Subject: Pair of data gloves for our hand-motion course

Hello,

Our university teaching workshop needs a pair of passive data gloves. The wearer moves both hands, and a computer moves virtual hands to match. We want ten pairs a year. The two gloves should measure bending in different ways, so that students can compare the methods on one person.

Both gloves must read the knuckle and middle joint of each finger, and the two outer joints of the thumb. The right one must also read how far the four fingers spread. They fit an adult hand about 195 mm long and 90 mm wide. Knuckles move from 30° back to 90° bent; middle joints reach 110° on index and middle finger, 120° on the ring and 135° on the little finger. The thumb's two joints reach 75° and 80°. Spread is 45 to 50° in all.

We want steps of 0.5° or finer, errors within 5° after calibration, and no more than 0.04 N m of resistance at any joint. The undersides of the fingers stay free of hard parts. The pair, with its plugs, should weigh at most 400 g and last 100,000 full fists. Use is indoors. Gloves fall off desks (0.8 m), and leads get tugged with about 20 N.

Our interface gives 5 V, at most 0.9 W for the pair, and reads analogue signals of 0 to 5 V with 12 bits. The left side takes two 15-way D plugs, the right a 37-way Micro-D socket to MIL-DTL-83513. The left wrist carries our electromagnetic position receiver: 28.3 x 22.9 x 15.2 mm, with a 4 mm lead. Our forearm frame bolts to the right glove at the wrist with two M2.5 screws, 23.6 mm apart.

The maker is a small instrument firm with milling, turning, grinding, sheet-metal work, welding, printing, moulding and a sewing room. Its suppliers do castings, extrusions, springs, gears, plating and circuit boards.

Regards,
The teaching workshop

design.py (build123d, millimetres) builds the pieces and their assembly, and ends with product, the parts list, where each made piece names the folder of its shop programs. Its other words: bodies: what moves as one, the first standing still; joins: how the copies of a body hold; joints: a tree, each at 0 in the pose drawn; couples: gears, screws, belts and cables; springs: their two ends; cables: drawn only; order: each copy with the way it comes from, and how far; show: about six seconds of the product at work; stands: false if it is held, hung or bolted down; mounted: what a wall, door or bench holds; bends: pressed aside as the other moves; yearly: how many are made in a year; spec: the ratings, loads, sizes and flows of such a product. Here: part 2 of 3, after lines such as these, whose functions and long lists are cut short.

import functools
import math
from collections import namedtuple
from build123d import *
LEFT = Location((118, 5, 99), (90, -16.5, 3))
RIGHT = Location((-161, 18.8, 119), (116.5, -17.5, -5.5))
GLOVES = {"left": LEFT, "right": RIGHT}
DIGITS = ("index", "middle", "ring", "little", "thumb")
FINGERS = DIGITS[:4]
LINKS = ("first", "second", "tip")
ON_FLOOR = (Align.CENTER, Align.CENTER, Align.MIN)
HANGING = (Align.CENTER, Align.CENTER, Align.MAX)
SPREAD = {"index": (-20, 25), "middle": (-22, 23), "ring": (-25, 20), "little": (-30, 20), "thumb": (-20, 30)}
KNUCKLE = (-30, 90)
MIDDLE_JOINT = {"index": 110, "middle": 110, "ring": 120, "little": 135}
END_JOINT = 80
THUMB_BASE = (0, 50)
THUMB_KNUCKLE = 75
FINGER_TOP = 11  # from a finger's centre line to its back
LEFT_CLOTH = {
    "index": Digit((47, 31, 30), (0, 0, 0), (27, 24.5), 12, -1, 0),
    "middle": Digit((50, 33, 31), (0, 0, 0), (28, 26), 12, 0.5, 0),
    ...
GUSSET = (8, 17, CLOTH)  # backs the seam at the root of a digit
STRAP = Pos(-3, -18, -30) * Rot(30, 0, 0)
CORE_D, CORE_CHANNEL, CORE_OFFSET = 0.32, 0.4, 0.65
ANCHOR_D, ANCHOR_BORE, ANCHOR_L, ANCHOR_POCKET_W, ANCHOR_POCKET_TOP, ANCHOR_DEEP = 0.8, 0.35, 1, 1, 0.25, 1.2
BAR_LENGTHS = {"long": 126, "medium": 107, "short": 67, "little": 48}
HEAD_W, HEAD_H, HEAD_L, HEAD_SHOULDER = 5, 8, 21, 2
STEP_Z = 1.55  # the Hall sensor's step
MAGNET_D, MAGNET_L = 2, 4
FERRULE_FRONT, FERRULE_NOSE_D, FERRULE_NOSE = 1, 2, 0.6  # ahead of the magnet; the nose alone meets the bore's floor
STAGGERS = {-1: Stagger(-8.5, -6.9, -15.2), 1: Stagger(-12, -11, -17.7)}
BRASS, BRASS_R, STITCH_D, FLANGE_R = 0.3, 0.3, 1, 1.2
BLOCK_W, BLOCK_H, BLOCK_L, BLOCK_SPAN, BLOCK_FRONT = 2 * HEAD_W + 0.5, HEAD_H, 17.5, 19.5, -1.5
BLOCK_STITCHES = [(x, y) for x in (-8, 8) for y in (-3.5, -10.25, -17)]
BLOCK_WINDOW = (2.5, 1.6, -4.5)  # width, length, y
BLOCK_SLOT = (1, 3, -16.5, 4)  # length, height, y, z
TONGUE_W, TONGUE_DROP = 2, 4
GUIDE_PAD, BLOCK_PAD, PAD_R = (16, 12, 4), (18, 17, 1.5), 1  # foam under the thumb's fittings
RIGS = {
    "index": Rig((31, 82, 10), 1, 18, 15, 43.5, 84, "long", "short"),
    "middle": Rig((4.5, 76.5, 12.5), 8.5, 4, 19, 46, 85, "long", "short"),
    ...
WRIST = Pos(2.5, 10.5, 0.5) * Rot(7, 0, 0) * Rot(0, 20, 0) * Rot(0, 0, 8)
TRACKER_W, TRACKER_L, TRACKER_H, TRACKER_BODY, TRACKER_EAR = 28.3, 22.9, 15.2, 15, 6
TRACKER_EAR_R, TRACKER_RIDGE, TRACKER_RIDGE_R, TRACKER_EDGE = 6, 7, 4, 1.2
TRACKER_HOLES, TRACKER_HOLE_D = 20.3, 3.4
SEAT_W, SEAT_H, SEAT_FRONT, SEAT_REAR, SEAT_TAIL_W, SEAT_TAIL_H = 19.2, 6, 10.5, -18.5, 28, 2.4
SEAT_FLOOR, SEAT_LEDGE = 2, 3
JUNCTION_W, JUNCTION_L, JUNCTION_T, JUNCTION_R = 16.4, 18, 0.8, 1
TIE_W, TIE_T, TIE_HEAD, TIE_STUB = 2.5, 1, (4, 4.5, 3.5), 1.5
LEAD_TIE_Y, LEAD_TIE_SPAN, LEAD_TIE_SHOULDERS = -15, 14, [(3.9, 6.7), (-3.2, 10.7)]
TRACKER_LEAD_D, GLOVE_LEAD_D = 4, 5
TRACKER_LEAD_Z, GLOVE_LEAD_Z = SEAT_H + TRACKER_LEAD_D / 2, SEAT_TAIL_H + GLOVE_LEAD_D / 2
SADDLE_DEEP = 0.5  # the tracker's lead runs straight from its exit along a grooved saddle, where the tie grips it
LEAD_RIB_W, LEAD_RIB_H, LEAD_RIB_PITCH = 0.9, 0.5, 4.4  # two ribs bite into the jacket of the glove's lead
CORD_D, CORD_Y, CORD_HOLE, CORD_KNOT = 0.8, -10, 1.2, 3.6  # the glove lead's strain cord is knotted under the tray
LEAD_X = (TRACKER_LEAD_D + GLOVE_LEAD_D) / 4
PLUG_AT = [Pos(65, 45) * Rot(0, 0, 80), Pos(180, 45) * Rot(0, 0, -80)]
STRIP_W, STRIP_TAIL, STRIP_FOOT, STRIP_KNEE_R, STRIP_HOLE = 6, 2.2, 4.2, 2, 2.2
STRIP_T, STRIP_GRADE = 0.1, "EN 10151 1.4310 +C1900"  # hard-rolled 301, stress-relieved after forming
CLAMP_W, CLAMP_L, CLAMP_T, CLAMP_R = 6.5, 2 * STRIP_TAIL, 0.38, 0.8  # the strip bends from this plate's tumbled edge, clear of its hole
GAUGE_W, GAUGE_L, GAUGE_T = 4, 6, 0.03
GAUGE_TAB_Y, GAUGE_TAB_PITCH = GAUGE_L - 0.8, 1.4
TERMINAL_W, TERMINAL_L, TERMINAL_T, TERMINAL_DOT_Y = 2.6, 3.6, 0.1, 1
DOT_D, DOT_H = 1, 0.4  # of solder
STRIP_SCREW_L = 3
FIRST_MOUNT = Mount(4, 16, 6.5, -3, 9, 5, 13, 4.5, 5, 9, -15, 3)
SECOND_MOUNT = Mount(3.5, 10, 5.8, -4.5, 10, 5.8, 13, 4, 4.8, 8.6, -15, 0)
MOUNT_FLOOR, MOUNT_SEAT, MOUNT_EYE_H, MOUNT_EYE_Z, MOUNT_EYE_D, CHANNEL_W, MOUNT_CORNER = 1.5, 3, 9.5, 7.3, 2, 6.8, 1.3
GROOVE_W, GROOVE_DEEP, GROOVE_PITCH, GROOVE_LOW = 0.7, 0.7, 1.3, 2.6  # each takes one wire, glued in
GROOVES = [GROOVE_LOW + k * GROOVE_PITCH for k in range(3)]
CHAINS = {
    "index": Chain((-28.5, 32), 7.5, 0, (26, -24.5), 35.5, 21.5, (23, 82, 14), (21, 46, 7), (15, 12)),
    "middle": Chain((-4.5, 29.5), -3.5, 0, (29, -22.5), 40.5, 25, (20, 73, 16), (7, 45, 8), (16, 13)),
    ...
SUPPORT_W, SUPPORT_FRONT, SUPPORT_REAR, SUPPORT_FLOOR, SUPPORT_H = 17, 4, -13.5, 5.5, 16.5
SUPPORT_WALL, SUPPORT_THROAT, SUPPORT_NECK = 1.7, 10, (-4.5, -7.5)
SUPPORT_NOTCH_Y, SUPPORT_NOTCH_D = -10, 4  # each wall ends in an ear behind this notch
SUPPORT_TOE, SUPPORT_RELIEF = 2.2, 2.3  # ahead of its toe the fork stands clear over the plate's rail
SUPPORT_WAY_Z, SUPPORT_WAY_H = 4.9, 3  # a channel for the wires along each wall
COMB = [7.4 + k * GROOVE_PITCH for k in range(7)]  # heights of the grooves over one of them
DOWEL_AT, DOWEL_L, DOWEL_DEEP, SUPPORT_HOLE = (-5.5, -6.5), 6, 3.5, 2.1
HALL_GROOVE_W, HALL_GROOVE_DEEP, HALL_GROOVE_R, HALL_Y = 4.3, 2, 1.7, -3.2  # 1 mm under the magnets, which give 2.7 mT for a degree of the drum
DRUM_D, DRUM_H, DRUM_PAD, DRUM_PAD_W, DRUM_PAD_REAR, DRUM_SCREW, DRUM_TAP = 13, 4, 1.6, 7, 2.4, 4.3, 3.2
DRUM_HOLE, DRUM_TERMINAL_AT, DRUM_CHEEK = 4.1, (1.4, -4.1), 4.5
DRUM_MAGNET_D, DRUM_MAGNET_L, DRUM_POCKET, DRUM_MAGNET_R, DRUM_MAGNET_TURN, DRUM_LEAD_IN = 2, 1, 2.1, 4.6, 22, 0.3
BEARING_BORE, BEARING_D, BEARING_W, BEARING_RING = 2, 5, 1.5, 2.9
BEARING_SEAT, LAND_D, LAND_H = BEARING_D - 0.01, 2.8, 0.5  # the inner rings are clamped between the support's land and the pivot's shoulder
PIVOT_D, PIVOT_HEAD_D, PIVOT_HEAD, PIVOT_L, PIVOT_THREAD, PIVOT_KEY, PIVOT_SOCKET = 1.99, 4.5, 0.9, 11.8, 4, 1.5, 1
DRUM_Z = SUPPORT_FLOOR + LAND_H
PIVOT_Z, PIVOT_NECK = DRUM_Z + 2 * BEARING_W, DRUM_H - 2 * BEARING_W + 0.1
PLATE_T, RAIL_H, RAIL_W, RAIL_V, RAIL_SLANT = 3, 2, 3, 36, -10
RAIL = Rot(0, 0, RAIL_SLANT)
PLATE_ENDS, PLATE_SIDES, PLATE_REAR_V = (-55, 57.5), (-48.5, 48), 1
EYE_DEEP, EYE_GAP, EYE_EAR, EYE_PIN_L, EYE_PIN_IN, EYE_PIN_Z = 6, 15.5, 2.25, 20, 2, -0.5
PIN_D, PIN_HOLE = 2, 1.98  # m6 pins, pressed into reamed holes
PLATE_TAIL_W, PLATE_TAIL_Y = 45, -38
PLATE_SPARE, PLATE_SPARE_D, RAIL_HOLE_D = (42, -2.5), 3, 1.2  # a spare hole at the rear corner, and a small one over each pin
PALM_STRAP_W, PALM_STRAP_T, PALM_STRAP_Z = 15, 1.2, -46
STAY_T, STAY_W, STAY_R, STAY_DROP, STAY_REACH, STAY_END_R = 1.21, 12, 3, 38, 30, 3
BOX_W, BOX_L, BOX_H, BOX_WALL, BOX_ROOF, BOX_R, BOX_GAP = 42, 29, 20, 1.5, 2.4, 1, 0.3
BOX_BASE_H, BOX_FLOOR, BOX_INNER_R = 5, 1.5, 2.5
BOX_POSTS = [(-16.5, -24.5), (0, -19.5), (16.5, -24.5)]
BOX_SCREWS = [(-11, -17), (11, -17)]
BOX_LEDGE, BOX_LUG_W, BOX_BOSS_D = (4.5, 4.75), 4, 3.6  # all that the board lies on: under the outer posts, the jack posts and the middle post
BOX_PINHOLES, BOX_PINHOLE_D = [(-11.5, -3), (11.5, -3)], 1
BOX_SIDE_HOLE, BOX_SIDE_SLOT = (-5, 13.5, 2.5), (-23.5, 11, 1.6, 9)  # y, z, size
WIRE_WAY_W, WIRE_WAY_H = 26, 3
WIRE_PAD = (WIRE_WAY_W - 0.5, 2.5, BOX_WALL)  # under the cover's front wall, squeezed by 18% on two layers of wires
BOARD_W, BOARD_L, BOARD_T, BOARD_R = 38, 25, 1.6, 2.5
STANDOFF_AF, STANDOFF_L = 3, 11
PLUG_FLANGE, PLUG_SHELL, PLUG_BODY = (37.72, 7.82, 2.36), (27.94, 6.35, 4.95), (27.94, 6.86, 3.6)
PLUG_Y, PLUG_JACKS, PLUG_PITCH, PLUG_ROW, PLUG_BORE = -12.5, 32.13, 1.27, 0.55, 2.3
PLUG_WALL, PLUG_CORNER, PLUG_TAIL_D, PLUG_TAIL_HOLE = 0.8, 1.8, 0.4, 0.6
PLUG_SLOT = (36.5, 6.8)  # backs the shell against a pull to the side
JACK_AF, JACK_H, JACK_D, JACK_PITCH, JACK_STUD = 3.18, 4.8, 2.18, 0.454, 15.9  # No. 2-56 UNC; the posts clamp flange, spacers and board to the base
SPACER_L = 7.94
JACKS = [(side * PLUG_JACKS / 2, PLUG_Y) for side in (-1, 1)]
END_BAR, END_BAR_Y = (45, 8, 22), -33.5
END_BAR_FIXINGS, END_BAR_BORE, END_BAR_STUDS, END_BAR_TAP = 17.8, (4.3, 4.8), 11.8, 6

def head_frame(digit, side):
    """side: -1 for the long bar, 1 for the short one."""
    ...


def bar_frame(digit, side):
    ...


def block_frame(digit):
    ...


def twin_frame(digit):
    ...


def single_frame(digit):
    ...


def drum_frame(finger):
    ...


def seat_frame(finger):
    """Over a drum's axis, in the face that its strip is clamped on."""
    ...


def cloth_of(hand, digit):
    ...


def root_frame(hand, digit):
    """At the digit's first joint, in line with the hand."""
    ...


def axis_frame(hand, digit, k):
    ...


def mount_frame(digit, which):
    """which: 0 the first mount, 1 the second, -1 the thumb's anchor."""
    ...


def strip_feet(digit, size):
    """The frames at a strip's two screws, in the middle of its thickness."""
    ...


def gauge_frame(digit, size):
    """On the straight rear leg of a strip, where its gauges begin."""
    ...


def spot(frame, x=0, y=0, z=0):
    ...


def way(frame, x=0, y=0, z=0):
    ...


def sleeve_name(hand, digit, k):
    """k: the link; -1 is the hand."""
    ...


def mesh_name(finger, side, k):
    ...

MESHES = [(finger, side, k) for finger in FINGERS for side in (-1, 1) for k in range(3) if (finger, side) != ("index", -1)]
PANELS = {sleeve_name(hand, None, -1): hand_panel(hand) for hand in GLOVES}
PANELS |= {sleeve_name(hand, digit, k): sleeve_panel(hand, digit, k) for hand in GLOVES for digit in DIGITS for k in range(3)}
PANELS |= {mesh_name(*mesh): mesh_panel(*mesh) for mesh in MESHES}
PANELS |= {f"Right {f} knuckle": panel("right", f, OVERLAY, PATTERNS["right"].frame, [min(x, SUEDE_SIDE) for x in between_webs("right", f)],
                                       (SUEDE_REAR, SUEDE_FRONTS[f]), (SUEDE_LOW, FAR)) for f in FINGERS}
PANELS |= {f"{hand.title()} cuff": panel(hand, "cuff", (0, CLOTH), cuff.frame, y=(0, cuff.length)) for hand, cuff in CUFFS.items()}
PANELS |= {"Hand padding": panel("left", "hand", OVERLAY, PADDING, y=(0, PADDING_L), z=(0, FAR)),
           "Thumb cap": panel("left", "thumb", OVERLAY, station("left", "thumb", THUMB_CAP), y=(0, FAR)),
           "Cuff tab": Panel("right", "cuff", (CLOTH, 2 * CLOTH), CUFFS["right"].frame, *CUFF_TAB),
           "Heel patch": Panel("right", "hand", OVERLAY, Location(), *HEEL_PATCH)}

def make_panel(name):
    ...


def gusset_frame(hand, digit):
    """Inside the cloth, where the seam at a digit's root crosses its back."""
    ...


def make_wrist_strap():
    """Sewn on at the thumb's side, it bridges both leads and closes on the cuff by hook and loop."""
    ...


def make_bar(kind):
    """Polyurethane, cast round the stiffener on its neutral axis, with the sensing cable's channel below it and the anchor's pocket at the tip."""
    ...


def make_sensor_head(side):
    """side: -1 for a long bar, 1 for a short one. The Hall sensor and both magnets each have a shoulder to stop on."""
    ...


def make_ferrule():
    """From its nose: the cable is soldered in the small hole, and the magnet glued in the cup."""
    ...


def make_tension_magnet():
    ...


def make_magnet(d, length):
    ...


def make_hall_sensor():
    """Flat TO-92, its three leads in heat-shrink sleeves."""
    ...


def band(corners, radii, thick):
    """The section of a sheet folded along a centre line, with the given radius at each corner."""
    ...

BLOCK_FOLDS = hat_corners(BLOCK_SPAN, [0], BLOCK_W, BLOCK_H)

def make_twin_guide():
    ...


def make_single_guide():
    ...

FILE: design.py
def make_block():
    """Holds two heads side by side; its tongue folds down between the bars and takes their pull."""
    middle, roof = BLOCK_FRONT - BLOCK_L / 2, BLOCK_H + BRASS / 2
    with BuildPart() as block:
        with BuildSketch(Plane.XZ.offset(-middle)):
            add(band(BLOCK_FOLDS, BRASS_R + BRASS / 2, BRASS))
        extrude(amount=BLOCK_L / 2, both=True)
        with BuildSketch():
            with Locations((0, middle)):
                RectangleRounded(BLOCK_SPAN, BLOCK_L, FLANGE_R)
            with Locations(BLOCK_STITCHES):
                Circle(STITCH_D / 2, mode=Mode.SUBTRACT)
            with Locations((0, BLOCK_WINDOW[2])):
                Rectangle(*BLOCK_WINDOW[:2], mode=Mode.SUBTRACT)
        extrude(amount=10, mode=Mode.INTERSECT)
        with BuildSketch(Plane.YZ):
            with Locations(BLOCK_SLOT[2:]):
                Rectangle(*BLOCK_SLOT[:2])
        extrude(amount=BLOCK_W, both=True, mode=Mode.SUBTRACT)
        with BuildSketch(Plane.YZ):
            add(band([(BLOCK_FRONT, roof), (BRASS / 2, roof), (BRASS / 2, roof - TONGUE_DROP)], BRASS_R + BRASS / 2, BRASS))
        extrude(amount=TONGUE_W / 2, both=True)
    return block.part


def make_pad(size):
    with BuildPart() as pad:
        with BuildSketch():
            RectangleRounded(*size[:2], PAD_R)
        extrude(amount=-size[2])
    return pad.part


# ======== Left wrist

def make_tracker():
    """The position tracker's receiver: a rounded gable on a flange with two round ears."""
    half, body = TRACKER_L / 2, TRACKER_BODY / 2
    with BuildPart(mode=Mode.PRIVATE) as gable:
        with BuildSketch(Plane.YZ) as side:
            eaves = half - TRACKER_EDGE / 2
            Polygon((-eaves, 1), (eaves, 1), (eaves, TRACKER_EAR - 0.5), (TRACKER_RIDGE / 2, TRACKER_H), (-TRACKER_RIDGE / 2, TRACKER_H), (-eaves, TRACKER_EAR - 0.5), align=None)
            fillet(side.vertices().sort_by(Axis.Y)[2:], TRACKER_RIDGE_R)
        extrude(amount=body - 0.5, both=True)
        fillet([edge for face in gable.faces().filter_by(Axis.X) for edge in face.edges().sort_by(Axis.Z)[1:]], TRACKER_EDGE)
    with BuildPart() as tracker:
        with BuildSketch():
            point = TRACKER_W / 2 + 1.2
            with BuildLine():
                FilletPolyline((-body, -half), (body, -half), (point, 0), (body, half), (-body, half), (-point, 0), radius=(4, 4, TRACKER_EAR_R) * 2, close=True)
            make_face()
        extrude(amount=TRACKER_EAR)
        fillet(tracker.edges().group_by(Axis.Z)[-1] + tracker.edges().group_by(Axis.Z)[0], TRACKER_EDGE)
        add(gable.part)
        with GridLocations(TRACKER_HOLES, 1, 2, 1):
            Hole(TRACKER_HOLE_D / 2)
    return tracker.part


def make_junction_tray():
    """Carries the tracker over the junction board"""
    with BuildPart() as tray:
        with BuildSketch():
            RectangleRounded(SEAT_W, 2 * SEAT_FRONT, 2)
        extrude(amount=SEAT_H)
        with BuildSketch(Plane.XY.offset(SEAT_LEDGE)):
            RectangleRounded(JUNCTION_W + 0.4, JUNCTION_L + 0.4, 0.8)
            with Locations((SEAT_W / 2, 5.5)):  # the sensors' wires come in
                Rectangle(4, 7.4)
            with Locations((LEAD_X, -SEAT_FRONT)):  # the lead goes out
                Rectangle(GLOVE_LEAD_D + 1, 4)
        extrude(amount=SEAT_H, mode=Mode.SUBTRACT)
        with BuildSketch(Plane.XY.offset(SEAT_FLOOR)):  # room for the soldered ends
            RectangleRounded(JUNCTION_W - 0.8, JUNCTION_L - 1.6, 0.8)
        extrude(amount=SEAT_H, mode=Mode.SUBTRACT)
        Box(SEAT_W, TIE_W + 0.5, TIE_T + 0.1, align=ON_FLOOR, mode=Mode.SUBTRACT)  # the tie passes underneath
        with Locations(Location((LEAD_X, CORD_Y, 0), (180, 0, 0))):
            CounterSinkHole(CORD_HOLE / 2, CORD_KNOT / 2, None, 90)
    return tray.part


def make_tracker_base():
    """A plate behind the tracker, which anchors both leads."""
    long = -SEAT_FRONT - SEAT_REAR
    with BuildPart() as base:
        with BuildSketch():
            with Locations((0, SEAT_REAR + long / 2)):
                RectangleRounded(SEAT_TAIL_W, long, 1.5)
        extrude(amount=SEAT_TAIL_H)
        with Locations((LEAD_X, LEAD_TIE_Y, SEAT_TAIL_H)), GridLocations(1, LEAD_RIB_PITCH, 1, 2):
            Box(GLOVE_LEAD_D, LEAD_RIB_W, LEAD_RIB_H, align=ON_FLOOR)
        with Locations((-LEAD_X, SEAT_REAR, 0)):
            Box(TRACKER_LEAD_D, long, SEAT_H, align=(Align.CENTER, Align.MIN, Align.MIN))
        with BuildSketch(Plane.XZ.offset(-SEAT_REAR)):
            with Locations((-LEAD_X, SEAT_H)):
                Rectangle(TRACKER_LEAD_D, 2 * SADDLE_DEEP)
            with Locations((-LEAD_X, TRACKER_LEAD_Z)):
                Circle(TRACKER_LEAD_D / 2, mode=Mode.SUBTRACT)
        extrude(amount=SEAT_REAR + TRACKER_L / 2 + SADDLE_DEEP)
        with Locations((0, LEAD_TIE_Y, 0)):  # the tie passes underneath
            Box(LEAD_TIE_SPAN, TIE_W + 0.5, TIE_T + 0.1, align=ON_FLOOR, mode=Mode.SUBTRACT)
            with GridLocations(LEAD_TIE_SPAN, 1, 2, 1):
                Box(TIE_T + 1.2, TIE_W + 0.5, SEAT_H, align=ON_FLOOR, mode=Mode.SUBTRACT)
    return base.part


def make_junction_board():
    with BuildPart() as board:
        with BuildSketch():
            RectangleRounded(JUNCTION_W, JUNCTION_L, JUNCTION_R)
        extrude(amount=JUNCTION_T)
    return board.part


def make_tie(inside, radii, head_at):
    """A cable tie drawn tight round the given outline."""
    with BuildPart() as tie:
        with BuildSketch(Plane.XZ) as loop:
            with BuildLine():
                FilletPolyline(inside, radius=radii, close=True)
            room = make_face()
            offset(amount=TIE_T)
            add(room, mode=Mode.SUBTRACT)
        extrude(amount=TIE_W / 2, both=True)
        with Locations(head_at):
            Box(*TIE_HEAD, align=ON_FLOOR)
            Box(TIE_T, TIE_W, TIE_HEAD[2] + TIE_STUB, align=ON_FLOOR)  # its cut tail
    return tie.part


def make_tracker_tie():
    half, ear, top = (TRACKER_HOLES - TIE_T) / 2, SEAT_H + TRACKER_EAR + 0.5, SEAT_H + TRACKER_H
    return make_tie([(-half, TIE_T + 0.1), (half, TIE_T + 0.1), (half, ear), (7.3, top), (-7.3, top), (-half, ear)], (0.1, 0.1, 3, 0.8, 0.8, 3), (0, 0, top + 0.2))


def make_lead_tie():
    """Bites into both leads and holds them down on the base."""
    half, out = (LEAD_TIE_SPAN - TIE_T) / 2, SEAT_TAIL_H + 0.5
    return make_tie([(-half, TIE_T + 0.1), (half, TIE_T + 0.1), (half, out), *LEAD_TIE_SHOULDERS, (-half, out)],
                    (0.1, 0.1, 1, GLOVE_LEAD_D / 2, TRACKER_LEAD_D / 2, 1), (half + 0.3, 0, out + 1.5))


def make_lead_plug():
    """A 15-way D plug (IEC 60807-3, shell A) in its hood; the lead enters along y. Its pins are left out"""
    with BuildPart() as plug:
        with BuildSketch():
            with BuildLine():
                FilletPolyline((-5, 0), (5, 0), (20, 20), (20, 36), (-20, 36), (-20, 20), radius=2, close=True)
            make_face()
        extrude(amount=15)
        with BuildSketch(Plane.XZ.offset(-36)):
            with Locations((0, 7.5)):
                Trapezoid(25.2, 8.4, 80, rotation=180)
            fillet(vertices(), 2)
            with Locations((0, 7.5)), GridLocations(33.3, 1, 2, 1):
                Circle(1.4)
        extrude(amount=-6)
        with Locations(Location((0, 0, 7.5), (90, 0, 0))):
            Hole(GLOVE_LEAD_D / 2 + 0.1, 8)
    return plug.part

# ======== Strips

def strip_line(digit, size):
    """A strip's centre line from its rear screw: corners, the radius at each, and where the front screw stands."""
    rear, front = strip_feet(digit, size)
    front, (rise, fall, crown) = rear.inverse() * front, getattr(CHAINS[digit], size)
    heel, down, rise = spot(front, y=-STRIP_FOOT), way(front * Rot(-fall, 0, 0), y=1), math.radians(rise)
    leg = ((heel.Y - STRIP_FOOT) * down.Z - heel.Z * down.Y) / (math.cos(rise) * down.Z - math.sin(rise) * down.Y)
    toe = spot(front, y=STRIP_TAIL)
    corners = [(-STRIP_TAIL, 0), (STRIP_FOOT, 0), (STRIP_FOOT + leg * math.cos(rise), leg * math.sin(rise)), (heel.Y, heel.Z), (toe.Y, toe.Z)]
    return corners, (STRIP_KNEE_R, crown, STRIP_KNEE_R), front


def make_strip(digit, size):
    corners, radii, front = strip_line(digit, size)
    with BuildPart() as strip:
        with BuildSketch(Plane.YZ):
            add(band(corners, radii, STRIP_T))
        extrude(amount=STRIP_W / 2, both=True)
        with Locations(Location(), front):
            Cylinder(STRIP_HOLE / 2, 1, mode=Mode.SUBTRACT)
    return strip.part


def make_clamp_plate():
    with BuildPart() as plate:
        with BuildSketch():
            RectangleRounded(CLAMP_W, CLAMP_L, CLAMP_R)
            Circle(STRIP_HOLE / 2, mode=Mode.SUBTRACT)
        extrude(amount=CLAMP_T)
    return plate.part


def make_gauge():
    """A foil gauge with three soldered tabs at its front end."""
    with BuildPart() as gauge:
        Box(GAUGE_W, GAUGE_L, GAUGE_T, align=(Align.CENTER, Align.MIN, Align.MIN))
        with Locations((0, GAUGE_TAB_Y, GAUGE_T)), GridLocations(GAUGE_TAB_PITCH, 1, 3, 1):
            Cone(DOT_D / 2, DOT_D / 4, DOT_H, align=ON_FLOOR)
    return gauge.part


def make_terminal():
    """Two copper pads on polyimide, each with a solder dot at both ends."""
    with BuildPart() as terminal:
        Box(TERMINAL_W, TERMINAL_L, TERMINAL_T, align=ON_FLOOR)
        with Locations((0, 0, TERMINAL_T)), GridLocations(GROOVE_PITCH, 2 * TERMINAL_DOT_Y, 2, 2):
            Cone(DOT_D / 2, DOT_D / 4, DOT_H, align=ON_FLOOR)
    return terminal.part


def make_mount(m):
    """A saddle for one phalanx: a seat for the strips in a channel, a terminal's bay on each side, grooves for the wires, and two eyes behind."""
    block_y, cheek_y, cheek_l = m.rear + m.block_l / 2, (m.front + m.cheek_rear) / 2, m.front - m.cheek_rear
    with BuildPart() as mount:
        with BuildSketch() as plan:
            with Locations((0, (m.front + m.rear) / 2)):
                Rectangle(m.waist, m.front - m.rear)
            with Locations((0, cheek_y)):
                Rectangle(m.cheek_w, cheek_l)
            with Locations((0, block_y)):
                Rectangle(m.block_w, m.block_l)
            fillet([v for v in plan.vertices() if abs(abs(v.X) - m.waist / 2) < 0.01 and v.Y < 0], MOUNT_CORNER)
        extrude(amount=m.block_h)
        with Locations((0, (m.front + m.rear) / 2, 0)):
            Box(m.waist, m.front - m.rear, m.wall_h, align=ON_FLOOR)
        with Locations((0, cheek_y, 0)):
            Box(m.cheek_w, cheek_l, m.cheek_h, align=ON_FLOOR)
        with Locations((0, block_y, 0)):
            Box(m.eyes_w, m.block_l, MOUNT_EYE_H, align=ON_FLOOR)
        with Locations((0, 0, MOUNT_SEAT)):
            Box(CHANNEL_W, -2 * m.rear, MOUNT_EYE_H, align=ON_FLOOR, mode=Mode.SUBTRACT)
        with BuildSketch(Plane.XY.offset(MOUNT_FLOOR)):  # the seat ends where the clamp plate does
            with GridLocations(1, CLAMP_L - 2 * m.rear, 1, 2):
                RectangleRounded(CHANNEL_W, -2 * m.rear, MOUNT_CORNER)
        extrude(amount=MOUNT_SEAT, mode=Mode.SUBTRACT)
        for wide, y, long, heights in ((m.cheek_w, cheek_y, cheek_l, GROOVES[:m.cheek_grooves]), (m.block_w, block_y, m.block_l, GROOVES[:2])):
            for z in heights:
                with Locations((0, y, z)), GridLocations(wide, 1, 2, 1):
                    Box(2 * GROOVE_DEEP, long, GROOVE_W, mode=Mode.SUBTRACT)
        Hole(2 / 2)  # M2
        with Locations(Location((0, block_y, MOUNT_EYE_Z), (0, 90, 0))):
            Hole(MOUNT_EYE_D / 2)
    return mount.part


def make_first_mount():
    return make_mount(FIRST_MOUNT)


def make_second_mount():
    return make_mount(SECOND_MOUNT)


# ======== Spread units

def make_support():
    """A fork round the drum, with a groove for the Hall sensor and ways for the wires. The pivot clamps it to the plate, and a dowel clocks it."""
    half, inner, throat = SUPPORT_W / 2, SUPPORT_W / 2 - SUPPORT_WALL, SUPPORT_THROAT / 2
    with BuildPart() as support:
        with Locations((0, SUPPORT_REAR, 0)):
            Box(SUPPORT_W, SUPPORT_FRONT - SUPPORT_REAR, SUPPORT_FLOOR, align=(Align.CENTER, Align.MIN, Align.MIN))
        with BuildSketch(Plane.XY.offset(SUPPORT_FLOOR)):
            with BuildLine():
                FilletPolyline((inner, SUPPORT_FRONT), (inner, SUPPORT_NECK[0]), (throat, SUPPORT_NECK[1]), (throat, SUPPORT_REAR), radius=2.5)
                Polyline((throat, SUPPORT_REAR), (half, SUPPORT_REAR), (half, SUPPORT_FRONT), (inner, SUPPORT_FRONT))
            make_face()
            mirror(about=Plane.YZ)
        extrude(amount=SUPPORT_H - SUPPORT_FLOOR, dir=(0, 0, 1))
        with BuildSketch(Plane.XY.offset(SUPPORT_FLOOR)):
            with Locations((0, HALL_Y + HALL_GROOVE_R - 0.5)):
                RectangleRounded(HALL_GROOVE_W, 20, HALL_GROOVE_R, align=(Align.CENTER, Align.MAX))
        extrude(amount=-HALL_GROOVE_DEEP, mode=Mode.SUBTRACT)
        with Locations((0, 0, SUPPORT_FLOOR)):
            Cylinder(LAND_D / 2, LAND_H, align=ON_FLOOR)
        with Locations((0, SUPPORT_NOTCH_Y, 0)), GridLocations(SUPPORT_W, 1, 2, 1):
            Cylinder(SUPPORT_NOTCH_D / 2, SUPPORT_H, align=ON_FLOOR, mode=Mode.SUBTRACT)
        with Locations((0, SUPPORT_TOE, 0)):
            Box(SUPPORT_W, SUPPORT_FRONT, SUPPORT_RELIEF, align=(Align.CENTER, Align.MIN, Align.MIN), mode=Mode.SUBTRACT)
        with Locations((0, 0, SUPPORT_WAY_Z)), GridLocations(SUPPORT_W, 1, 2, 1):
            Box(2 * GROOVE_DEEP, -2 * SUPPORT_REAR, SUPPORT_WAY_H, mode=Mode.SUBTRACT)
        for z in COMB:
            with Locations((half, 0, z)):
                Box(2 * GROOVE_DEEP, -2 * SUPPORT_REAR, GROOVE_W, mode=Mode.SUBTRACT)
        Hole(SUPPORT_HOLE / 2)
        with Locations(DOWEL_AT):
            Cylinder(SUPPORT_HOLE / 2, DOWEL_DEEP, align=ON_FLOOR, mode=Mode.SUBTRACT)
    return support.part


DRUM_MAGNETS = [(side * DRUM_MAGNET_R * math.sin(math.radians(DRUM_MAGNET_TURN)), -DRUM_MAGNET_R * math.cos(math.radians(DRUM_MAGNET_TURN))) for side in (-1, 1)]


def drum_pad(roll):
    return Pos(0, DRUM_SCREW, DRUM_H + DRUM_PAD) * Rot(0, roll, 0)


def make_drum(roll=0):
    """The strip is clamped off centre, on a pad between two cheeks that leans with its finger; the bearings and two opposed magnets go in from underneath."""
    pad = drum_pad(roll)
    with BuildPart() as drum:
        Cylinder(DRUM_D / 2, DRUM_H + DRUM_CHEEK, align=ON_FLOOR)
        with BuildSketch(Plane.XY.offset(DRUM_H)):
            Rectangle(2 * DRUM_D, DRUM_D, align=(Align.CENTER, Align.MAX))
            with Locations((0, DRUM_PAD_REAR)):
                RectangleRounded(DRUM_PAD_W, DRUM_D / 2, MOUNT_CORNER, align=(Align.CENTER, Align.MAX))
        extrude(amount=DRUM_CHEEK, mode=Mode.SUBTRACT)
        with Locations(pad):
            Box(DRUM_PAD_W, 2 * DRUM_D, DRUM_D, align=ON_FLOOR, mode=Mode.SUBTRACT)
        with Locations(Rot(180, 0, 0)):
            CounterSinkHole(BEARING_SEAT / 2, BEARING_SEAT / 2 + DRUM_LEAD_IN, 2 * BEARING_W, 90)
            Hole(DRUM_HOLE / 2)
        with Locations(pad):
            Hole(2 / 2, DRUM_TAP + 0.8)  # M2
        with Locations(DRUM_MAGNETS):
            Cylinder(DRUM_POCKET / 2, DRUM_MAGNET_L, align=ON_FLOOR, mode=Mode.SUBTRACT)
    return drum.part


def make_pivot():
    """A fitted screw, M2, with a hexagon socket; it goes into the plate with thread lock, and its head keeps the drum on."""
    top, shank = PIVOT_NECK + PIVOT_HEAD, PIVOT_D / 2
    with BuildPart() as pivot:
        with BuildSketch(Plane.XZ):
            Polygon((0, -PIVOT_L), (shank - 0.25, -PIVOT_L), (shank, 0.25 - PIVOT_L), (shank, 0), (LAND_D / 2, 0), (LAND_D / 2, PIVOT_NECK),
                    (PIVOT_HEAD_D / 2, PIVOT_NECK), (PIVOT_HEAD_D / 2, top), (0, top), align=None)
        revolve(axis=Axis.Z)
        with BuildSketch(Plane.XY.offset(top)):
            RegularPolygon(PIVOT_KEY / 2, 6, major_radius=False)
        extrude(amount=-PIVOT_SOCKET, mode=Mode.SUBTRACT)
        with Locations((0, 0, top)):
            Hole(PIVOT_KEY / 2 - 0.01, PIVOT_SOCKET + 0.4)  # room for the broach's chips
    return pivot.part


# ======== Knuckle plate and connector box

EYE_V = RAIL_V - EYE_EAR - EYE_GAP / 2
EYE_PINS = (PLATE_ENDS[0] + EYE_PIN_IN, PLATE_ENDS[1] - EYE_PIN_IN)
RAIL_HOLES = [tuple(spot(RAIL, u, RAIL_V - EYE_EAR / 2, RAIL_H)) for u in EYE_PINS]
PLATE_DOWELS = [tuple(spot(drum_frame(f), *DOWEL_AT))[:2] for f in FINGERS]
PLATE_TAPS = [*(CHAINS[f].drum for f in FINGERS), *BOX_SCREWS, (-END_BAR_FIXINGS, END_BAR_Y), (END_BAR_FIXINGS, END_BAR_Y)]


def make_plate():
    rail = lambda u, v: tuple(spot(RAIL, u, v))[:2]
    (left, right), (left_side, right_side), eye_rear, tail = PLATE_ENDS, PLATE_SIDES, RAIL_V - EYE_PIN_L, PLATE_TAIL_W / 2
    corners = [(rail(left, RAIL_V), 0.6), (rail(left, eye_rear), 0.6), (rail(left_side + 3, eye_rear), 2), (rail(left_side + 3, PLATE_REAR_V), 3), ((-tail, 4), 3),
               ((-tail, PLATE_TAIL_Y), 1),
               ((tail, PLATE_TAIL_Y), 1), ((tail, -3), 5), (rail(right_side, PLATE_REAR_V), 3), (rail(right_side, eye_rear), 2), (rail(right, eye_rear), 0.6),
               (rail(right, RAIL_V), 0.6)]
    with BuildPart() as plate:
        with BuildSketch() as outline:
            with BuildLine():
                FilletPolyline([p for p, _ in corners], radius=[r for _, r in corners], close=True)
            make_face()
            with Locations([RAIL * Pos(u, EYE_V) for u in PLATE_ENDS]):
                RectangleRounded(2 * EYE_DEEP, EYE_GAP, 1.8, mode=Mode.SUBTRACT)
        extrude(amount=PLATE_T, dir=(0, 0, -1))
        with BuildSketch():  # the front rail, and the eyes at its ends
            add(outline.sketch)
            with Locations(RAIL * Pos((left + right) / 2, RAIL_V - RAIL_W)):
                RectangleRounded(right - left - 2 * EYE_DEEP - 3, 100, 2.5, align=(Align.CENTER, Align.MAX), mode=Mode.SUBTRACT)
        extrude(amount=RAIL_H, dir=(0, 0, 1))
        with Locations(PLATE_DOWELS):
            Hole(PIN_HOLE / 2)
        with Locations(PLATE_TAPS):
            Hole(2 / 2)  # M2
        with Locations([RAIL * Pos(u, EYE_V, EYE_PIN_Z) * Rot(90, 0, 0) for u in EYE_PINS]):
            Cylinder(PIN_HOLE / 2, EYE_PIN_L + 1, mode=Mode.SUBTRACT)
        with Locations(RAIL_HOLES):
            Hole(RAIL_HOLE_D / 2, RAIL_H - EYE_PIN_Z)
        with Locations(PLATE_SPARE):
            Hole(PLATE_SPARE_D / 2)
    return plate.part


STRAP_LINE = [(EYE_PINS[0], -2), (EYE_PINS[0], PALM_STRAP_Z + 2), (EYE_PINS[1], PALM_STRAP_Z), (EYE_PINS[1], -2)]


def make_palm_strap():
    """Sewn round the pin at the stay; it turns round the other pin and closes on itself by hook and loop."""
    with BuildPart() as strap:
        with BuildSketch(Plane.XZ):
            add(band([STRAP_LINE[0], (EYE_PINS[0], PALM_STRAP_Z), *STRAP_LINE[2:]], (17, STAY_R + STAY_T + PALM_STRAP_T / 2), PALM_STRAP_T))
            with Locations([(u, EYE_PIN_Z) for u in EYE_PINS]):
                Circle(PIN_D / 2 + PALM_STRAP_T)
                Circle(PIN_D / 2, mode=Mode.SUBTRACT)
        extrude(amount=PALM_STRAP_W / 2, both=True)
    return strap.part


def make_strap_stay():
    """An angle inside the strap that keeps it off the edge of the hand; the origin is its outer corner."""
    with BuildPart() as stay:
        with BuildSketch(Plane.XZ):
            add(band([(-STAY_T / 2, STAY_DROP), (-STAY_T / 2, STAY_T / 2), (-STAY_REACH, STAY_T / 2)], STAY_R + STAY_T / 2, STAY_T))
        extrude(amount=STAY_W / 2, both=True)
        fillet(stay.edges().filter_by(Axis.X).group_by(Axis.Z)[-1] + stay.edges().filter_by(Axis.Z).group_by(Axis.X)[0], STAY_END_R)
    return stay.part


def make_box_base():
    """A tray under the amplifier board; the wires come in over its front wall."""
    inner_w, inner_l = BOX_W - 2 * BOX_WALL, BOX_L - 2 * BOX_WALL
    with BuildPart() as base:
        with BuildSketch():
            with Locations((0, -BOX_L / 2)):
                RectangleRounded(BOX_W, BOX_L, BOX_R)
        extrude(amount=BOX_BASE_H)
        with BuildSketch(Plane.XY.offset(BOX_FLOOR)) as room:
            with Locations((0, -BOX_L / 2)):
                Rectangle(inner_w, inner_l)
            with Locations((0, BOX_WALL - BOX_L)), GridLocations(inner_w, 1, 2, 1):
                Rectangle(2 * BOX_LEDGE[0], 2 * BOX_LEDGE[1], mode=Mode.SUBTRACT)
            with Locations((0, PLUG_Y)), GridLocations(inner_w, 1, 2, 1):
                Rectangle(inner_w - PLUG_JACKS + BOX_LUG_W, BOX_LUG_W, mode=Mode.SUBTRACT)
            fillet(room.vertices(), 1.8)
            with Locations(BOX_POSTS[1]):
                Circle(BOX_BOSS_D / 2, mode=Mode.SUBTRACT)
        extrude(amount=BOX_BASE_H, mode=Mode.SUBTRACT)
        with Locations((0, 0, BOX_BASE_H)):
            Box(WIRE_WAY_W, 4 * BOX_WALL, WIRE_WAY_H, align=HANGING, mode=Mode.SUBTRACT)
        with Locations(BOX_POSTS):
            Hole(1.6 / 2)  # M1.6
        with Locations(JACKS):
            Hole(JACK_D / 2)  # No. 2-56
        with Locations(BOX_SCREWS):
            Hole(2.2 / 2)
    return base.part


def make_box_cover():
    with BuildPart() as cover:
        with BuildSketch(Plane.XY.offset(BOX_BASE_H + BOX_GAP)):
            with Locations((0, -BOX_L / 2)):
                RectangleRounded(BOX_W, BOX_L, BOX_R)
        extrude(amount=BOX_H - BOX_BASE_H - BOX_GAP)
        with BuildSketch(Plane.XY.offset(BOX_H - BOX_ROOF)):
            with Locations((0, -BOX_L / 2)):
                RectangleRounded(BOX_W - 2 * BOX_WALL, BOX_L - 2 * BOX_WALL, BOX_INNER_R)
        extrude(amount=-BOX_H, mode=Mode.SUBTRACT)
        with BuildSketch(Plane.XY.offset(BOX_H)):
            with Locations((0, PLUG_Y)):
                SlotOverall(*PLUG_SLOT)
            with Locations(BOX_POSTS):
                Circle(1.8 / 2)
            with Locations(BOX_PINHOLES):
                Circle(BOX_PINHOLE_D / 2)
        extrude(amount=-BOX_ROOF, mode=Mode.SUBTRACT)
        with BuildSketch(Plane.YZ.offset(BOX_W / 2)):
            with Locations(BOX_SIDE_HOLE[:2]):
                Circle(BOX_SIDE_HOLE[2] / 2)
            with Locations(BOX_SIDE_SLOT[:2]):
                SlotOverall(BOX_SIDE_SLOT[3], BOX_SIDE_SLOT[2], rotation=90)
        extrude(amount=-BOX_WALL, mode=Mode.SUBTRACT)
    return cover.part


def make_end_bar():
    """Guards the box at the wrist; its two spare screws take a tracker or a forearm frame."""
    wide, long, high = END_BAR
    with BuildPart() as bar:
        Box(wide, long, high, align=ON_FLOOR)
        with Locations((0, 0, high)):
            with GridLocations(2 * END_BAR_FIXINGS, 1, 2, 1):
                CounterBoreHole(2.4 / 2, END_BAR_BORE[0] / 2, END_BAR_BORE[1])
            with GridLocations(2 * END_BAR_STUDS, 1, 2, 1):
                Hole(2.5 / 2, END_BAR_TAP + 1)  # M2.5
    return bar.part


PLUG_PINS = [((k - 9) * PLUG_PITCH, PLUG_ROW) for k in range(19)] + [((k - 8.5) * PLUG_PITCH, -PLUG_ROW) for k in range(18)]


def make_amplifier_board():
    with BuildPart() as board:
        with BuildSketch():
            with Locations((0, -BOX_L / 2)):
                RectangleRounded(BOARD_W, BOARD_L, BOARD_R)
            with Locations(BOX_POSTS):
                Circle(1.8 / 2, mode=Mode.SUBTRACT)
            with Locations(JACKS):
                Circle(PLUG_BORE / 2, mode=Mode.SUBTRACT)
            with Locations([(x, PLUG_Y + y) for x, y in PLUG_PINS]):
                Circle(PLUG_TAIL_HOLE / 2, mode=Mode.SUBTRACT)
        extrude(amount=BOARD_T)
    return board.part


def plug_outline(inset=0.0):
    """The shell's D, whose ends slope by 10 degrees."""
    corner = PLUG_CORNER - inset
    with BuildSketch(mode=Mode.PRIVATE) as outline:
        Trapezoid(PLUG_SHELL[0] - 2 * inset + 2 * corner * (math.tan(math.radians(50)) - 1), PLUG_SHELL[1] - 2 * inset, 80, rotation=180)
        fillet(outline.vertices(), corner)
    return outline.sketch


def make_socket_shell():
    """From the underside of the flange: the D shell above, the potted body and its solid tails below."""
    mouth = plug_outline() - plug_outline(PLUG_WALL)
    with BuildPart() as shell:
        with BuildSketch():
            RectangleRounded(*PLUG_FLANGE[:2], 1)
            with GridLocations(PLUG_JACKS, 1, 2, 1):
                Circle(PLUG_BORE / 2, mode=Mode.SUBTRACT)
        extrude(amount=PLUG_FLANGE[2])
        with BuildSketch(Plane.XY.offset(PLUG_FLANGE[2])):
            add(mouth)
        extrude(amount=PLUG_SHELL[2])
        with BuildSketch():
            RectangleRounded(*PLUG_BODY[:2], 1)
        extrude(amount=-PLUG_BODY[2])
        with BuildSketch():
            with Locations(PLUG_PINS):
                Circle(PLUG_TAIL_D / 2)
        extrude(amount=-SPACER_L - BOARD_T - 0.6)
    return shell.part


def make_socket_insert():
    """The contacts' carrier; the plug's shell enters the gap round it."""
    face = plug_outline(PLUG_WALL + 0.45)
    with BuildPart() as insert:
        with BuildSketch():
            add(face)
            with Locations(PLUG_PINS):
                Circle(0.32, mode=Mode.SUBTRACT)
        extrude(amount=PLUG_SHELL[2] - 0.2)
    return insert.part


# ======== Standard parts

def make_cap_screw(d, length):
    """ISO 4762"""
    head, key = {1.6: (3, 1.5), 2: (3.8, 1.5), 2.5: (4.5, 2)}[d]
    with BuildPart() as screw:
        Cylinder(head / 2, d, align=ON_FLOOR)
        Cylinder(d / 2, length, align=HANGING)
        with BuildSketch(Plane.XY.offset(d)):
            RegularPolygon(key / 2, 6, major_radius=False)
        extrude(amount=-0.55 * d, mode=Mode.SUBTRACT)
    return screw.part


def make_strip_screw():
    """ISO 1207 M2"""
    with BuildPart() as screw:
        Cylinder(3.8 / 2, 1.3, align=ON_FLOOR)
        fillet(screw.edges().sort_by(Axis.Z)[-1], 0.3)
        Cylinder(2 / 2, STRIP_SCREW_L, align=HANGING)
        with Locations(Location((0, 0, 1.3), (0, 0, 50))):
            Box(4, 0.5, 0.6, align=HANGING, mode=Mode.SUBTRACT)
    return screw.part


def make_standoff():
    with BuildPart() as standoff:
        with BuildSketch():
            RegularPolygon(STANDOFF_AF / 2, 6, major_radius=False)
        extrude(amount=STANDOFF_L)
        Cylinder(1.6 / 2, 5, align=HANGING)
        with Locations((0, 0, STANDOFF_L)):
            Hole(1.6 / 2, 5)
    return standoff.part


def make_jack_post():
    with BuildPart() as post:
        with BuildSketch():
            RegularPolygon(JACK_AF / 2, 6, major_radius=False)
            Circle(JACK_D / 2, mode=Mode.SUBTRACT)
        extrude(amount=JACK_H)
        Cylinder(JACK_AF / 2, 1, align=ON_FLOOR)
        Cylinder(JACK_D / 2, JACK_STUD, align=HANGING)
    return post.part


def make_ring(d, bore, length):
    """A spacer, a crimp sleeve, or one ring of a bearing."""
    with BuildPart() as ring:
        Cylinder(d / 2, length, align=ON_FLOOR)
        Hole(bore / 2)
    return ring.part


def make_pin(length):
    """ISO 2338, or hardened to ISO 8734"""
    with BuildPart() as pin:
        Cylinder(PIN_D / 2, length, align=ON_FLOOR)
        chamfer(pin.edges().filter_by(GeomType.CIRCLE), 0.2)
    return pin.part


# ======== Assembly

SENSORS = [(digit, side) for digit in DIGITS for side in (-1, 1)]
STRIPS = [(digit, size) for digit in DIGITS for size in ("large", "small")]
BAR_NAMES = {"long": "Long bar", "medium": "Medium bar", "short": "Short bar", "little": "Little short bar"}
DRUM_COPIES = {"index": "Drum-1", "middle": "Drum-2", "ring": "Ring drum-1", "little": "Little drum-1"}
GUSSETS = [*(("left", digit) for digit in DIGITS), ("right", "thumb")]  # the right fingers' roots are backed by their suede
HEAD_NAMES = {-1: "Sensor head", 1: "Short sensor head"}
REARWARD = Rot(90, 0, 0)  # turns z to -y
EYE = RAIL * Pos(0, EYE_V, 0)
BOARD = Pos(0, 0, BOX_BASE_H)
FLANGE = BOARD * Pos(0, 0, BOARD_T + SPACER_L)
BEARINGS = [Pos(0, 0, DRUM_Z + k * BEARING_W) for k in range(2)]
BAR_TOP = Pos(0, END_BAR_Y, END_BAR[2])


def bar_kind(digit, side):
    return RIGS[digit].long if side < 0 else RIGS[digit].short


def copies(piece, frames, glove=Location()):
    return [glove * frame * piece for frame in frames]


def sewn(name):
    return GLOVES[PANELS[name].hand] * PANELS[name].frame * make_panel(name)


def bars(kind):
    return copies(make_bar(kind), [bar_frame(*s) for s in SENSORS if bar_kind(*s) == kind], LEFT)


def heads(side):
    return copies(make_sensor_head(side), [head_frame(digit, side) for digit in DIGITS], LEFT)


def anchor_frame(digit, side):
    """At the front end of a sensing cable's sleeve."""
    return bar_frame(digit, side) * Pos(0, BAR_LENGTHS[bar_kind(digit, side)] - ANCHOR_DEEP + ANCHOR_L, -CORE_OFFSET) * REARWARD


def in_heads(piece, place, ahead=0):
    return copies(piece, [head_frame(digit, side) * Pos(0, getattr(STAGGERS[side], place) + ahead, -CORE_OFFSET) * REARWARD for digit, side in SENSORS], LEFT)


def on_drums(piece, *places):
    return copies(piece, [drum_frame(f) * place for f in FINGERS for place in places], RIGHT)


def drums(*fingers):
    return copies(make_drum(CHAINS[fingers[0]].roll), [drum_frame(f) * Pos(0, 0, DRUM_Z) for f in fingers], RIGHT)


def head_hall_frame(digit, side):
    return head_frame(digit, side) * Pos(0, STAGGERS[side].hall, STEP_Z)


def drum_hall_frame(finger):
    return drum_frame(finger) * Pos(0, HALL_Y, SUPPORT_FLOOR - HALL_GROOVE_DEEP)


def gauge_faces(digit, size):
    return [gauge_frame(digit, size) * Rot(0, turn, 0) * Pos(0, 0, STRIP_T / 2) for turn in (0, 180)]


def clamp_frames(digit):
    """On the strips at a digit's three screws, from the hand outward."""
    return [foot * Pos(0, 0, STRIP_T / 2) for foot in (strip_feet(digit, "large")[0], *strip_feet(digit, "small"))]


def terminal_frame(digit, seat, side):
    """seat: where the large strip starts (-1), the first mount (0), the second (1), or the drum's support (2)."""
    if seat == 2:
        return drum_frame(digit) * Pos(side * (SUPPORT_W / 2 - GROOVE_DEEP), SUPPORT_NECK[0], SUPPORT_WAY_Z) * Rot(0, 90 * side, 0)
    if seat == -1 and digit != "thumb":
        return drum_frame(digit) * Pos(side * DRUM_TERMINAL_AT[0], DRUM_TERMINAL_AT[1], DRUM_Z + DRUM_H)
    m = SECOND_MOUNT if seat else FIRST_MOUNT
    return mount_frame(digit, seat) * Pos(side * m.waist / 2, (m.cheek_rear + m.rear + m.block_l) / 2, GROOVE_LOW + GROOVE_PITCH / 2) * Rot(0, 90 * side, 0)


TERMINALS = [(digit, seat, side) for digit in DIGITS for seat in (-1, 0, 1, 2) for side in (-1, 1) if (digit, seat) != ("thumb", 2)]
CLAMPS = [frame for digit in DIGITS for frame in clamp_frames(digit)]


if __name__ == "__main__":
    assembly = Compound(children=[
        sewn("Left glove"),  # Left glove-1
        sewn("Left cuff"),  # Left cuff-1
        sewn("Hand padding"),  # Hand padding-1
        sewn("Left index first"),  # Left index first-1
        sewn("Left index second"),  # Left index second-1
        sewn("Left index tip"),  # Left index tip-1
        sewn("Left middle first"),  # Left middle first-1
        sewn("Left middle second"),  # Left middle second-1
        sewn("Left middle tip"),  # Left middle tip-1
        sewn("Left ring first"),  # Left ring first-1
        sewn("Left ring second"),  # Left ring second-1
        sewn("Left ring tip"),  # Left ring tip-1
        sewn("Left little first"),  # Left little first-1
        sewn("Left little second"),  # Left little second-1
        sewn("Left little tip"),  # Left little tip-1
        sewn("Left thumb first"),  # Left thumb first-1
        sewn("Left thumb second"),  # Left thumb second-1
        sewn("Left thumb tip"),  # Left thumb tip-1
        sewn("Thumb cap"),  # Thumb cap-1
        LEFT * STRAP * make_wrist_strap(),  # Wrist strap-1
        sewn("Right glove"),  # Right glove-1
        sewn("Right cuff"),  # Right cuff-1
        sewn("Cuff tab"),  # Cuff tab-1
        sewn("Heel patch"),  # Heel patch-1

        sewn("Right index knuckle"),  # Right index knuckle-1
        sewn("Right middle knuckle"),  # Right middle knuckle-1
        sewn("Right ring knuckle"),  # Right ring knuckle-1
        sewn("Right little knuckle"),  # Right little knuckle-1
        sewn("Right index first"),  # Right index first-1
        sewn("Right index second"),  # Right index second-1
        sewn("Right index tip"),  # Right index tip-1
        sewn("Right middle first"),  # Right middle first-1
        sewn("Right middle second"),  # Right middle second-1
        sewn("Right middle tip"),  # Right middle tip-1
        sewn("Right ring first"),  # Right ring first-1
        sewn("Right ring second"),  # Right ring second-1
        sewn("Right ring tip"),  # Right ring tip-1
        sewn("Right little first"),  # Right little first-1
        sewn("Right little second"),  # Right little second-1
        sewn("Right little tip"),  # Right little tip-1
        sewn("Right thumb first"),  # Right thumb first-1
        sewn("Right thumb second"),  # Right thumb second-1
        sewn("Right thumb tip"),  # Right thumb tip-1
        sewn("Index first outer mesh"),  # Index first outer mesh-1
        sewn("Index second outer mesh"),  # Index second outer mesh-1
        sewn("Index tip outer mesh"),  # Index tip outer mesh-1
        sewn("Middle first inner mesh"),  # Middle first inner mesh-1
        sewn("Middle second inner mesh"),  # Middle second inner mesh-1
        sewn("Middle tip inner mesh"),  # Middle tip inner mesh-1
        sewn("Middle first outer mesh"),  # Middle first outer mesh-1
        sewn("Middle second outer mesh"),  # Middle second outer mesh-1
        sewn("Middle tip outer mesh"),  # Middle tip outer mesh-1
        sewn("Ring first inner mesh"),  # Ring first inner mesh-1
        sewn("Ring second inner mesh"),  # Ring second inner mesh-1
        sewn("Ring tip inner mesh"),  # Ring tip inner mesh-1
        sewn("Ring first outer mesh"),  # Ring first outer mesh-1
        sewn("Ring second outer mesh"),  # Ring second outer mesh-1
        sewn("Ring tip outer mesh"),  # Ring tip outer mesh-1
        sewn("Little first inner mesh"),  # Little first inner mesh-1
        sewn("Little second inner mesh"),  # Little second inner mesh-1
        sewn("Little tip inner mesh"),  # Little tip inner mesh-1
        sewn("Little first outer mesh"),  # Little first outer mesh-1
        sewn("Little second outer mesh"),  # Little second outer mesh-1
        sewn("Little tip outer mesh"),  # Little tip outer mesh-1
        *copies(make_pad(GUSSET), [GLOVES[hand] * gusset_frame(hand, digit) for hand, digit in GUSSETS]),  # Knuckle gusset
        *bars("long"),  # Long bar
        *bars("medium"),  # Medium bar
        *bars("short"),  # Short bar
        *bars("little"),  # Little short bar
        *heads(-1),  # Sensor head
        *heads(1),  # Short sensor head
        *copies(make_ring(ANCHOR_D, ANCHOR_BORE, ANCHOR_L), [anchor_frame(*s) for s in SENSORS], LEFT),  # Anchor sleeve
        *in_heads(make_ferrule(), "magnet", FERRULE_FRONT),  # Cable ferrule
        *in_heads(make_magnet(MAGNET_D, MAGNET_L), "magnet"),  # Moving magnet
        *in_heads(make_tension_magnet(), "tension"),  # Tension magnet
        *copies(make_hall_sensor(), [LEFT * head_hall_frame(*s) for s in SENSORS] + [RIGHT * drum_hall_frame(f) for f in FINGERS]),  # Hall sensor
        *copies(make_block(), map(block_frame, DIGITS), LEFT),  # Block
        *copies(make_twin_guide(), map(twin_frame, DIGITS), LEFT),  # Twin guide
        *copies(make_single_guide(), map(single_frame, DIGITS), LEFT),  # Single guide
        *copies(make_pad(GUIDE_PAD), [twin_frame("thumb"), single_frame("thumb")], LEFT),  # Guide pad
        LEFT * block_frame("thumb") * Pos(0, -HEAD_L / 2, 0) * make_pad(BLOCK_PAD),  # Block pad-1
        LEFT * WRIST * make_tracker_base(),  # Tracker base-1
        LEFT * WRIST * make_junction_tray(),  # Junction tray-1
        LEFT * WRIST * Pos(0, 0, SEAT_LEDGE) * make_junction_board(),  # Junction board-1
        LEFT * WRIST * Pos(0, 0, SEAT_H) * make_tracker(),  # Tracker receiver-1
        LEFT * WRIST * make_tracker_tie(),  # Tracker tie-1
        LEFT * WRIST * Pos(0, LEAD_TIE_Y, 0) * make_lead_tie(),  # Lead tie-1
        *copies(make_lead_plug(), PLUG_AT),  # Lead plug
        RIGHT * make_plate(),  # Knuckle plate-1
        *copies(make_pin(EYE_PIN_L), [RAIL * Pos(u, RAIL_V, EYE_PIN_Z) * REARWARD for u in EYE_PINS], RIGHT),  # Eye pin
        RIGHT * EYE * make_palm_strap(),  # Palm strap-1
        RIGHT * EYE * Pos(EYE_PINS[1] - PALM_STRAP_T / 2, 0, PALM_STRAP_Z + PALM_STRAP_T / 2) * make_strap_stay(),  # Strap stay-1
        *on_drums(make_support(), Location()),  # Drum support
        *on_drums(make_pin(DOWEL_L), Pos(*DOWEL_AT, -PLATE_T)),  # Support dowel
        *drums("index", "middle"),  # Drum
        *drums("ring"),  # Ring drum
        *drums("little"),  # Little drum
        *on_drums(make_ring(BEARING_D, BEARING_RING + 0.1, BEARING_W), *BEARINGS),  # Bearing outer ring
        *on_drums(make_ring(BEARING_RING, BEARING_BORE, BEARING_W), *BEARINGS),  # Bearing inner ring
        *on_drums(make_pivot(), Pos(0, 0, PIVOT_Z)),  # Drum pivot
        *on_drums(make_magnet(DRUM_MAGNET_D, DRUM_MAGNET_L), *(Pos(*p, DRUM_Z) for p in DRUM_MAGNETS)),  # Drum magnet
        *copies(make_first_mount(), [mount_frame(d, 0) for d in DIGITS], RIGHT),  # First mount
        *copies(make_second_mount(), [mount_frame(d, 1) for d in DIGITS] + [mount_frame("thumb", -1)], RIGHT),  # Second mount
        RIGHT * strip_feet("index", "large")[0] * make_strip("index", "large"),  # Index large strip-1
        RIGHT * strip_feet("index", "small")[0] * make_strip("index", "small"),  # Index small strip-1
        RIGHT * strip_feet("middle", "large")[0] * make_strip("middle", "large"),  # Middle large strip-1
        RIGHT * strip_feet("middle", "small")[0] * make_strip("middle", "small"),  # Middle small strip-1
        RIGHT * strip_feet("ring", "large")[0] * make_strip("ring", "large"),  # Ring large strip-1
        RIGHT * strip_feet("ring", "small")[0] * make_strip("ring", "small"),  # Ring small strip-1
        RIGHT * strip_feet("little", "large")[0] * make_strip("little", "large"),  # Little large strip-1
        RIGHT * strip_feet("little", "small")[0] * make_strip("little", "small"),  # Little small strip-1
        RIGHT * strip_feet("thumb", "large")[0] * make_strip("thumb", "large"),  # Thumb large strip-1
        RIGHT * strip_feet("thumb", "small")[0] * make_strip("thumb", "small"),  # Thumb small strip-1
        *copies(make_gauge(), [face for s in STRIPS for face in gauge_faces(*s)], RIGHT),  # Strain gauge
        *copies(make_terminal(), [terminal_frame(*t) for t in TERMINALS], RIGHT),  # Terminal
        *copies(make_clamp_plate(), CLAMPS + [seat_frame(f) * Pos(0, DRUM_SCREW, 0) for f in FINGERS], RIGHT),  # Clamp plate
        *copies(make_strip_screw(), [frame * Pos(0, 0, CLAMP_T) for frame in CLAMPS], RIGHT),  # Strip screw
        RIGHT * make_box_base(),  # Box base-1
        *copies(make_cap_screw(2, 4), [Pos(*p, BOX_FLOOR) for p in BOX_SCREWS], RIGHT),  # Base screw
        RIGHT * BOARD * make_amplifier_board(),  # Amplifier board-1
        RIGHT * FLANGE * Pos(0, PLUG_Y, 0) * make_socket_shell(),  # Socket shell-1
        RIGHT * FLANGE * Pos(0, PLUG_Y, PLUG_FLANGE[2]) * make_socket_insert(),  # Socket insert-1
        *copies(make_ring(JACK_AF, PLUG_BORE, SPACER_L), [FLANGE * Pos(*p, -SPACER_L) for p in JACKS], RIGHT),  # Socket spacer
        *copies(make_jack_post(), [FLANGE * Pos(*p, PLUG_FLANGE[2]) for p in JACKS], RIGHT),  # Jack post
        *copies(make_standoff(), [BOARD * Pos(*p, BOARD_T) for p in BOX_POSTS], RIGHT),  # Standoff
        RIGHT * make_box_cover(),  # Box cover-1
        RIGHT * Location((0, 0, BOX_BASE_H + BOX_GAP - WIRE_PAD[1] / 2), (-90, 0, 0)) * make_pad(WIRE_PAD),  # Wire pad-1
        *copies(make_cap_screw(1.6, 6), [Pos(*p, BOX_H) for p in BOX_POSTS], RIGHT),  # Cover screw
        RIGHT * Pos(0, END_BAR_Y, 0) * make_end_bar(),  # End bar-1
        *copies(make_cap_screw(2, 20), [BAR_TOP * Pos(side * END_BAR_FIXINGS, 0, -END_BAR_BORE[1]) for side in (-1, 1)], RIGHT),  # End bar screw
        *copies(make_cap_screw(2.5, 5), [BAR_TOP * Pos(side * END_BAR_STUDS, 0, 0) for side in (-1, 1)], RIGHT),  # Frame screw
    ])


# ======== Bodies, joints and joins

THUMB_ASIDE = {"right thumb spread": 20, "right thumb base": -10, "right thumb knuckle": -25}  # out of the index finger's way
bodies, joints, joins, couples, springs, bends = {"wearer": []}, [], [], [], [], []


def link(hand, digit, k):
    """The body of link k; -1 is the back of the hand."""
    return "wearer" if k < 0 else f"{hand} {digit} {LINKS[k]}"


def sleeve(hand, digit, k):
    return f"{sleeve_name(hand, digit, k)}-1"


def knuckle_cloth(hand, digit):
    """The piece that is sewn across the seam at a digit's root."""
    return f"Knuckle gusset-{GUSSETS.index((hand, digit)) + 1}" if (hand, digit) in GUSSETS else f"Right {digit} knuckle-1"


def carrier(digit):
    """The link behind the two joints that are measured: the hand, or the thumb's metacarpal."""
    return 0 if digit == "thumb" else -1


def knuckle_along(digit):
    """Where a left digit's bars cross its knuckle."""
    return RIGS[digit].knuckle + LEFT_CLOTH[digit].links[0] * (digit == "thumb")


def bar_copy(digit, side):
    kind = bar_kind(digit, side)
    return f"{BAR_NAMES[kind]}-{[s for s in SENSORS if bar_kind(*s) == kind].index((digit, side)) + 1}"


def head_copy(digit, side):
    return f"{HEAD_NAMES[side]}-{DIGITS.index(digit) + 1}"


def bar_body(digit, side):
    return f"{digit} {'long' if side < 0 else 'short'} bar"


def strip_copy(digit, size):
    return f"{digit.title()} {size} strip-1"


def terminal_copies(digit, seat):
    return [f"Terminal-{TERMINALS.index((digit, seat, side)) + 1}" for side in (-1, 1)]


def strip_body(digit, size):
    if size == "small":
        return link("right", digit, carrier(digit) + 1)
    return link("right", digit, 0) if digit == "thumb" else f"{digit} drum"


def hinge(name, on, moves, frame, axis, limits, holder="hand", **more):
    joints.append({"name": name, "type": "hinge", "on": on, "moves": moves, "at": frame.position, "axis": way(frame, *axis), "range": list(limits),
                   "holds_by": holder, **more})


def fanned(hand, finger):
    """A finger with tall mounts swings all the way only when its neighbours have moved off to each side."""
    return {f"{hand} {other} spread": SPREAD[other][FINGERS.index(other) < FINGERS.index(finger)] for other in FINGERS if other != finger}


def joint_names(hand, digit):
    return [f"{hand} {digit} {n}" for n in (("base", "knuckle", "end joint") if digit == "thumb" else ("knuckle", "middle joint", "end joint"))]


# The fingers' hinges are the wearer's own joints, which bend the cloth and end its travel. Each sleeve is sewn to the piece behind it.
for hand, glove in GLOVES.items():
    for digit in DIGITS:
        knuckle, chain = f"{hand} {digit} knuckle cloth", [sleeve(hand, digit, -1), knuckle_cloth(hand, digit), *(sleeve(hand, digit, k) for k in range(3))]
        bodies[knuckle] = [chain[1]]
        joins += [[piece, behind, "sew"] for behind, piece in zip(chain, chain[1:])]
        hinge(f"{hand} {digit} spread", "wearer", knuckle, glove * root_frame(hand, digit) * Pos(0, 0, FINGER_TOP), (0, 0, 1 if hand == "right" else -1), SPREAD[digit],
              flexes=chain[1], **({"after": fanned(hand, digit)} if hand == "right" and digit in FINGERS[1:] else {}))
        limits = (THUMB_BASE, (0, THUMB_KNUCKLE), (0, END_JOINT)) if digit == "thumb" else (KNUCKLE, (0, MIDDLE_JOINT[digit]), (0, END_JOINT))
        for k, (name, bent) in enumerate(zip(joint_names(hand, digit), cloth_of(hand, digit).bends)):
            bodies[link(hand, digit, k)] = [sleeve(hand, digit, k)]
            hinge(name, link(hand, digit, k - 1) if k else knuckle, link(hand, digit, k), glove * axis_frame(hand, digit, k), (-1, 0, 0),
                  [limit - bent for limit in limits[k]], flexes=sleeve(hand, digit, k), **({"after": THUMB_ASIDE} if name == "right index knuckle" else {}))
for finger, side, k in MESHES:
    bodies[link("right", finger, k)].append(f"{mesh_name(finger, side, k)}-1")
    joins.append([f"{mesh_name(finger, side, k)}-1", sleeve("right", finger, k), "sew"])
bodies[link("left", "thumb", 2)].append("Thumb cap-1")
joins += [[f"{piece}-1", f"{under}-1", "sew"] for piece, under in (
    ("Left cuff", "Left glove"), ("Hand padding", "Left glove"), ("Thumb cap", "Left thumb tip"), ("Wrist strap", "Left cuff"),
    ("Right cuff", "Right glove"), ("Heel patch", "Right glove"), ("Cuff tab", "Right cuff"))]

# Left: each short bar bends with a knuckle, each long bar with the knuckle and the joint beyond; their cables slide the magnets.
BAR_POLES = {-1: (13, -12), 1: (0, -8)}  # where the bend of a long bar and of a short one is centred: ahead of the knuckle, and under the bar
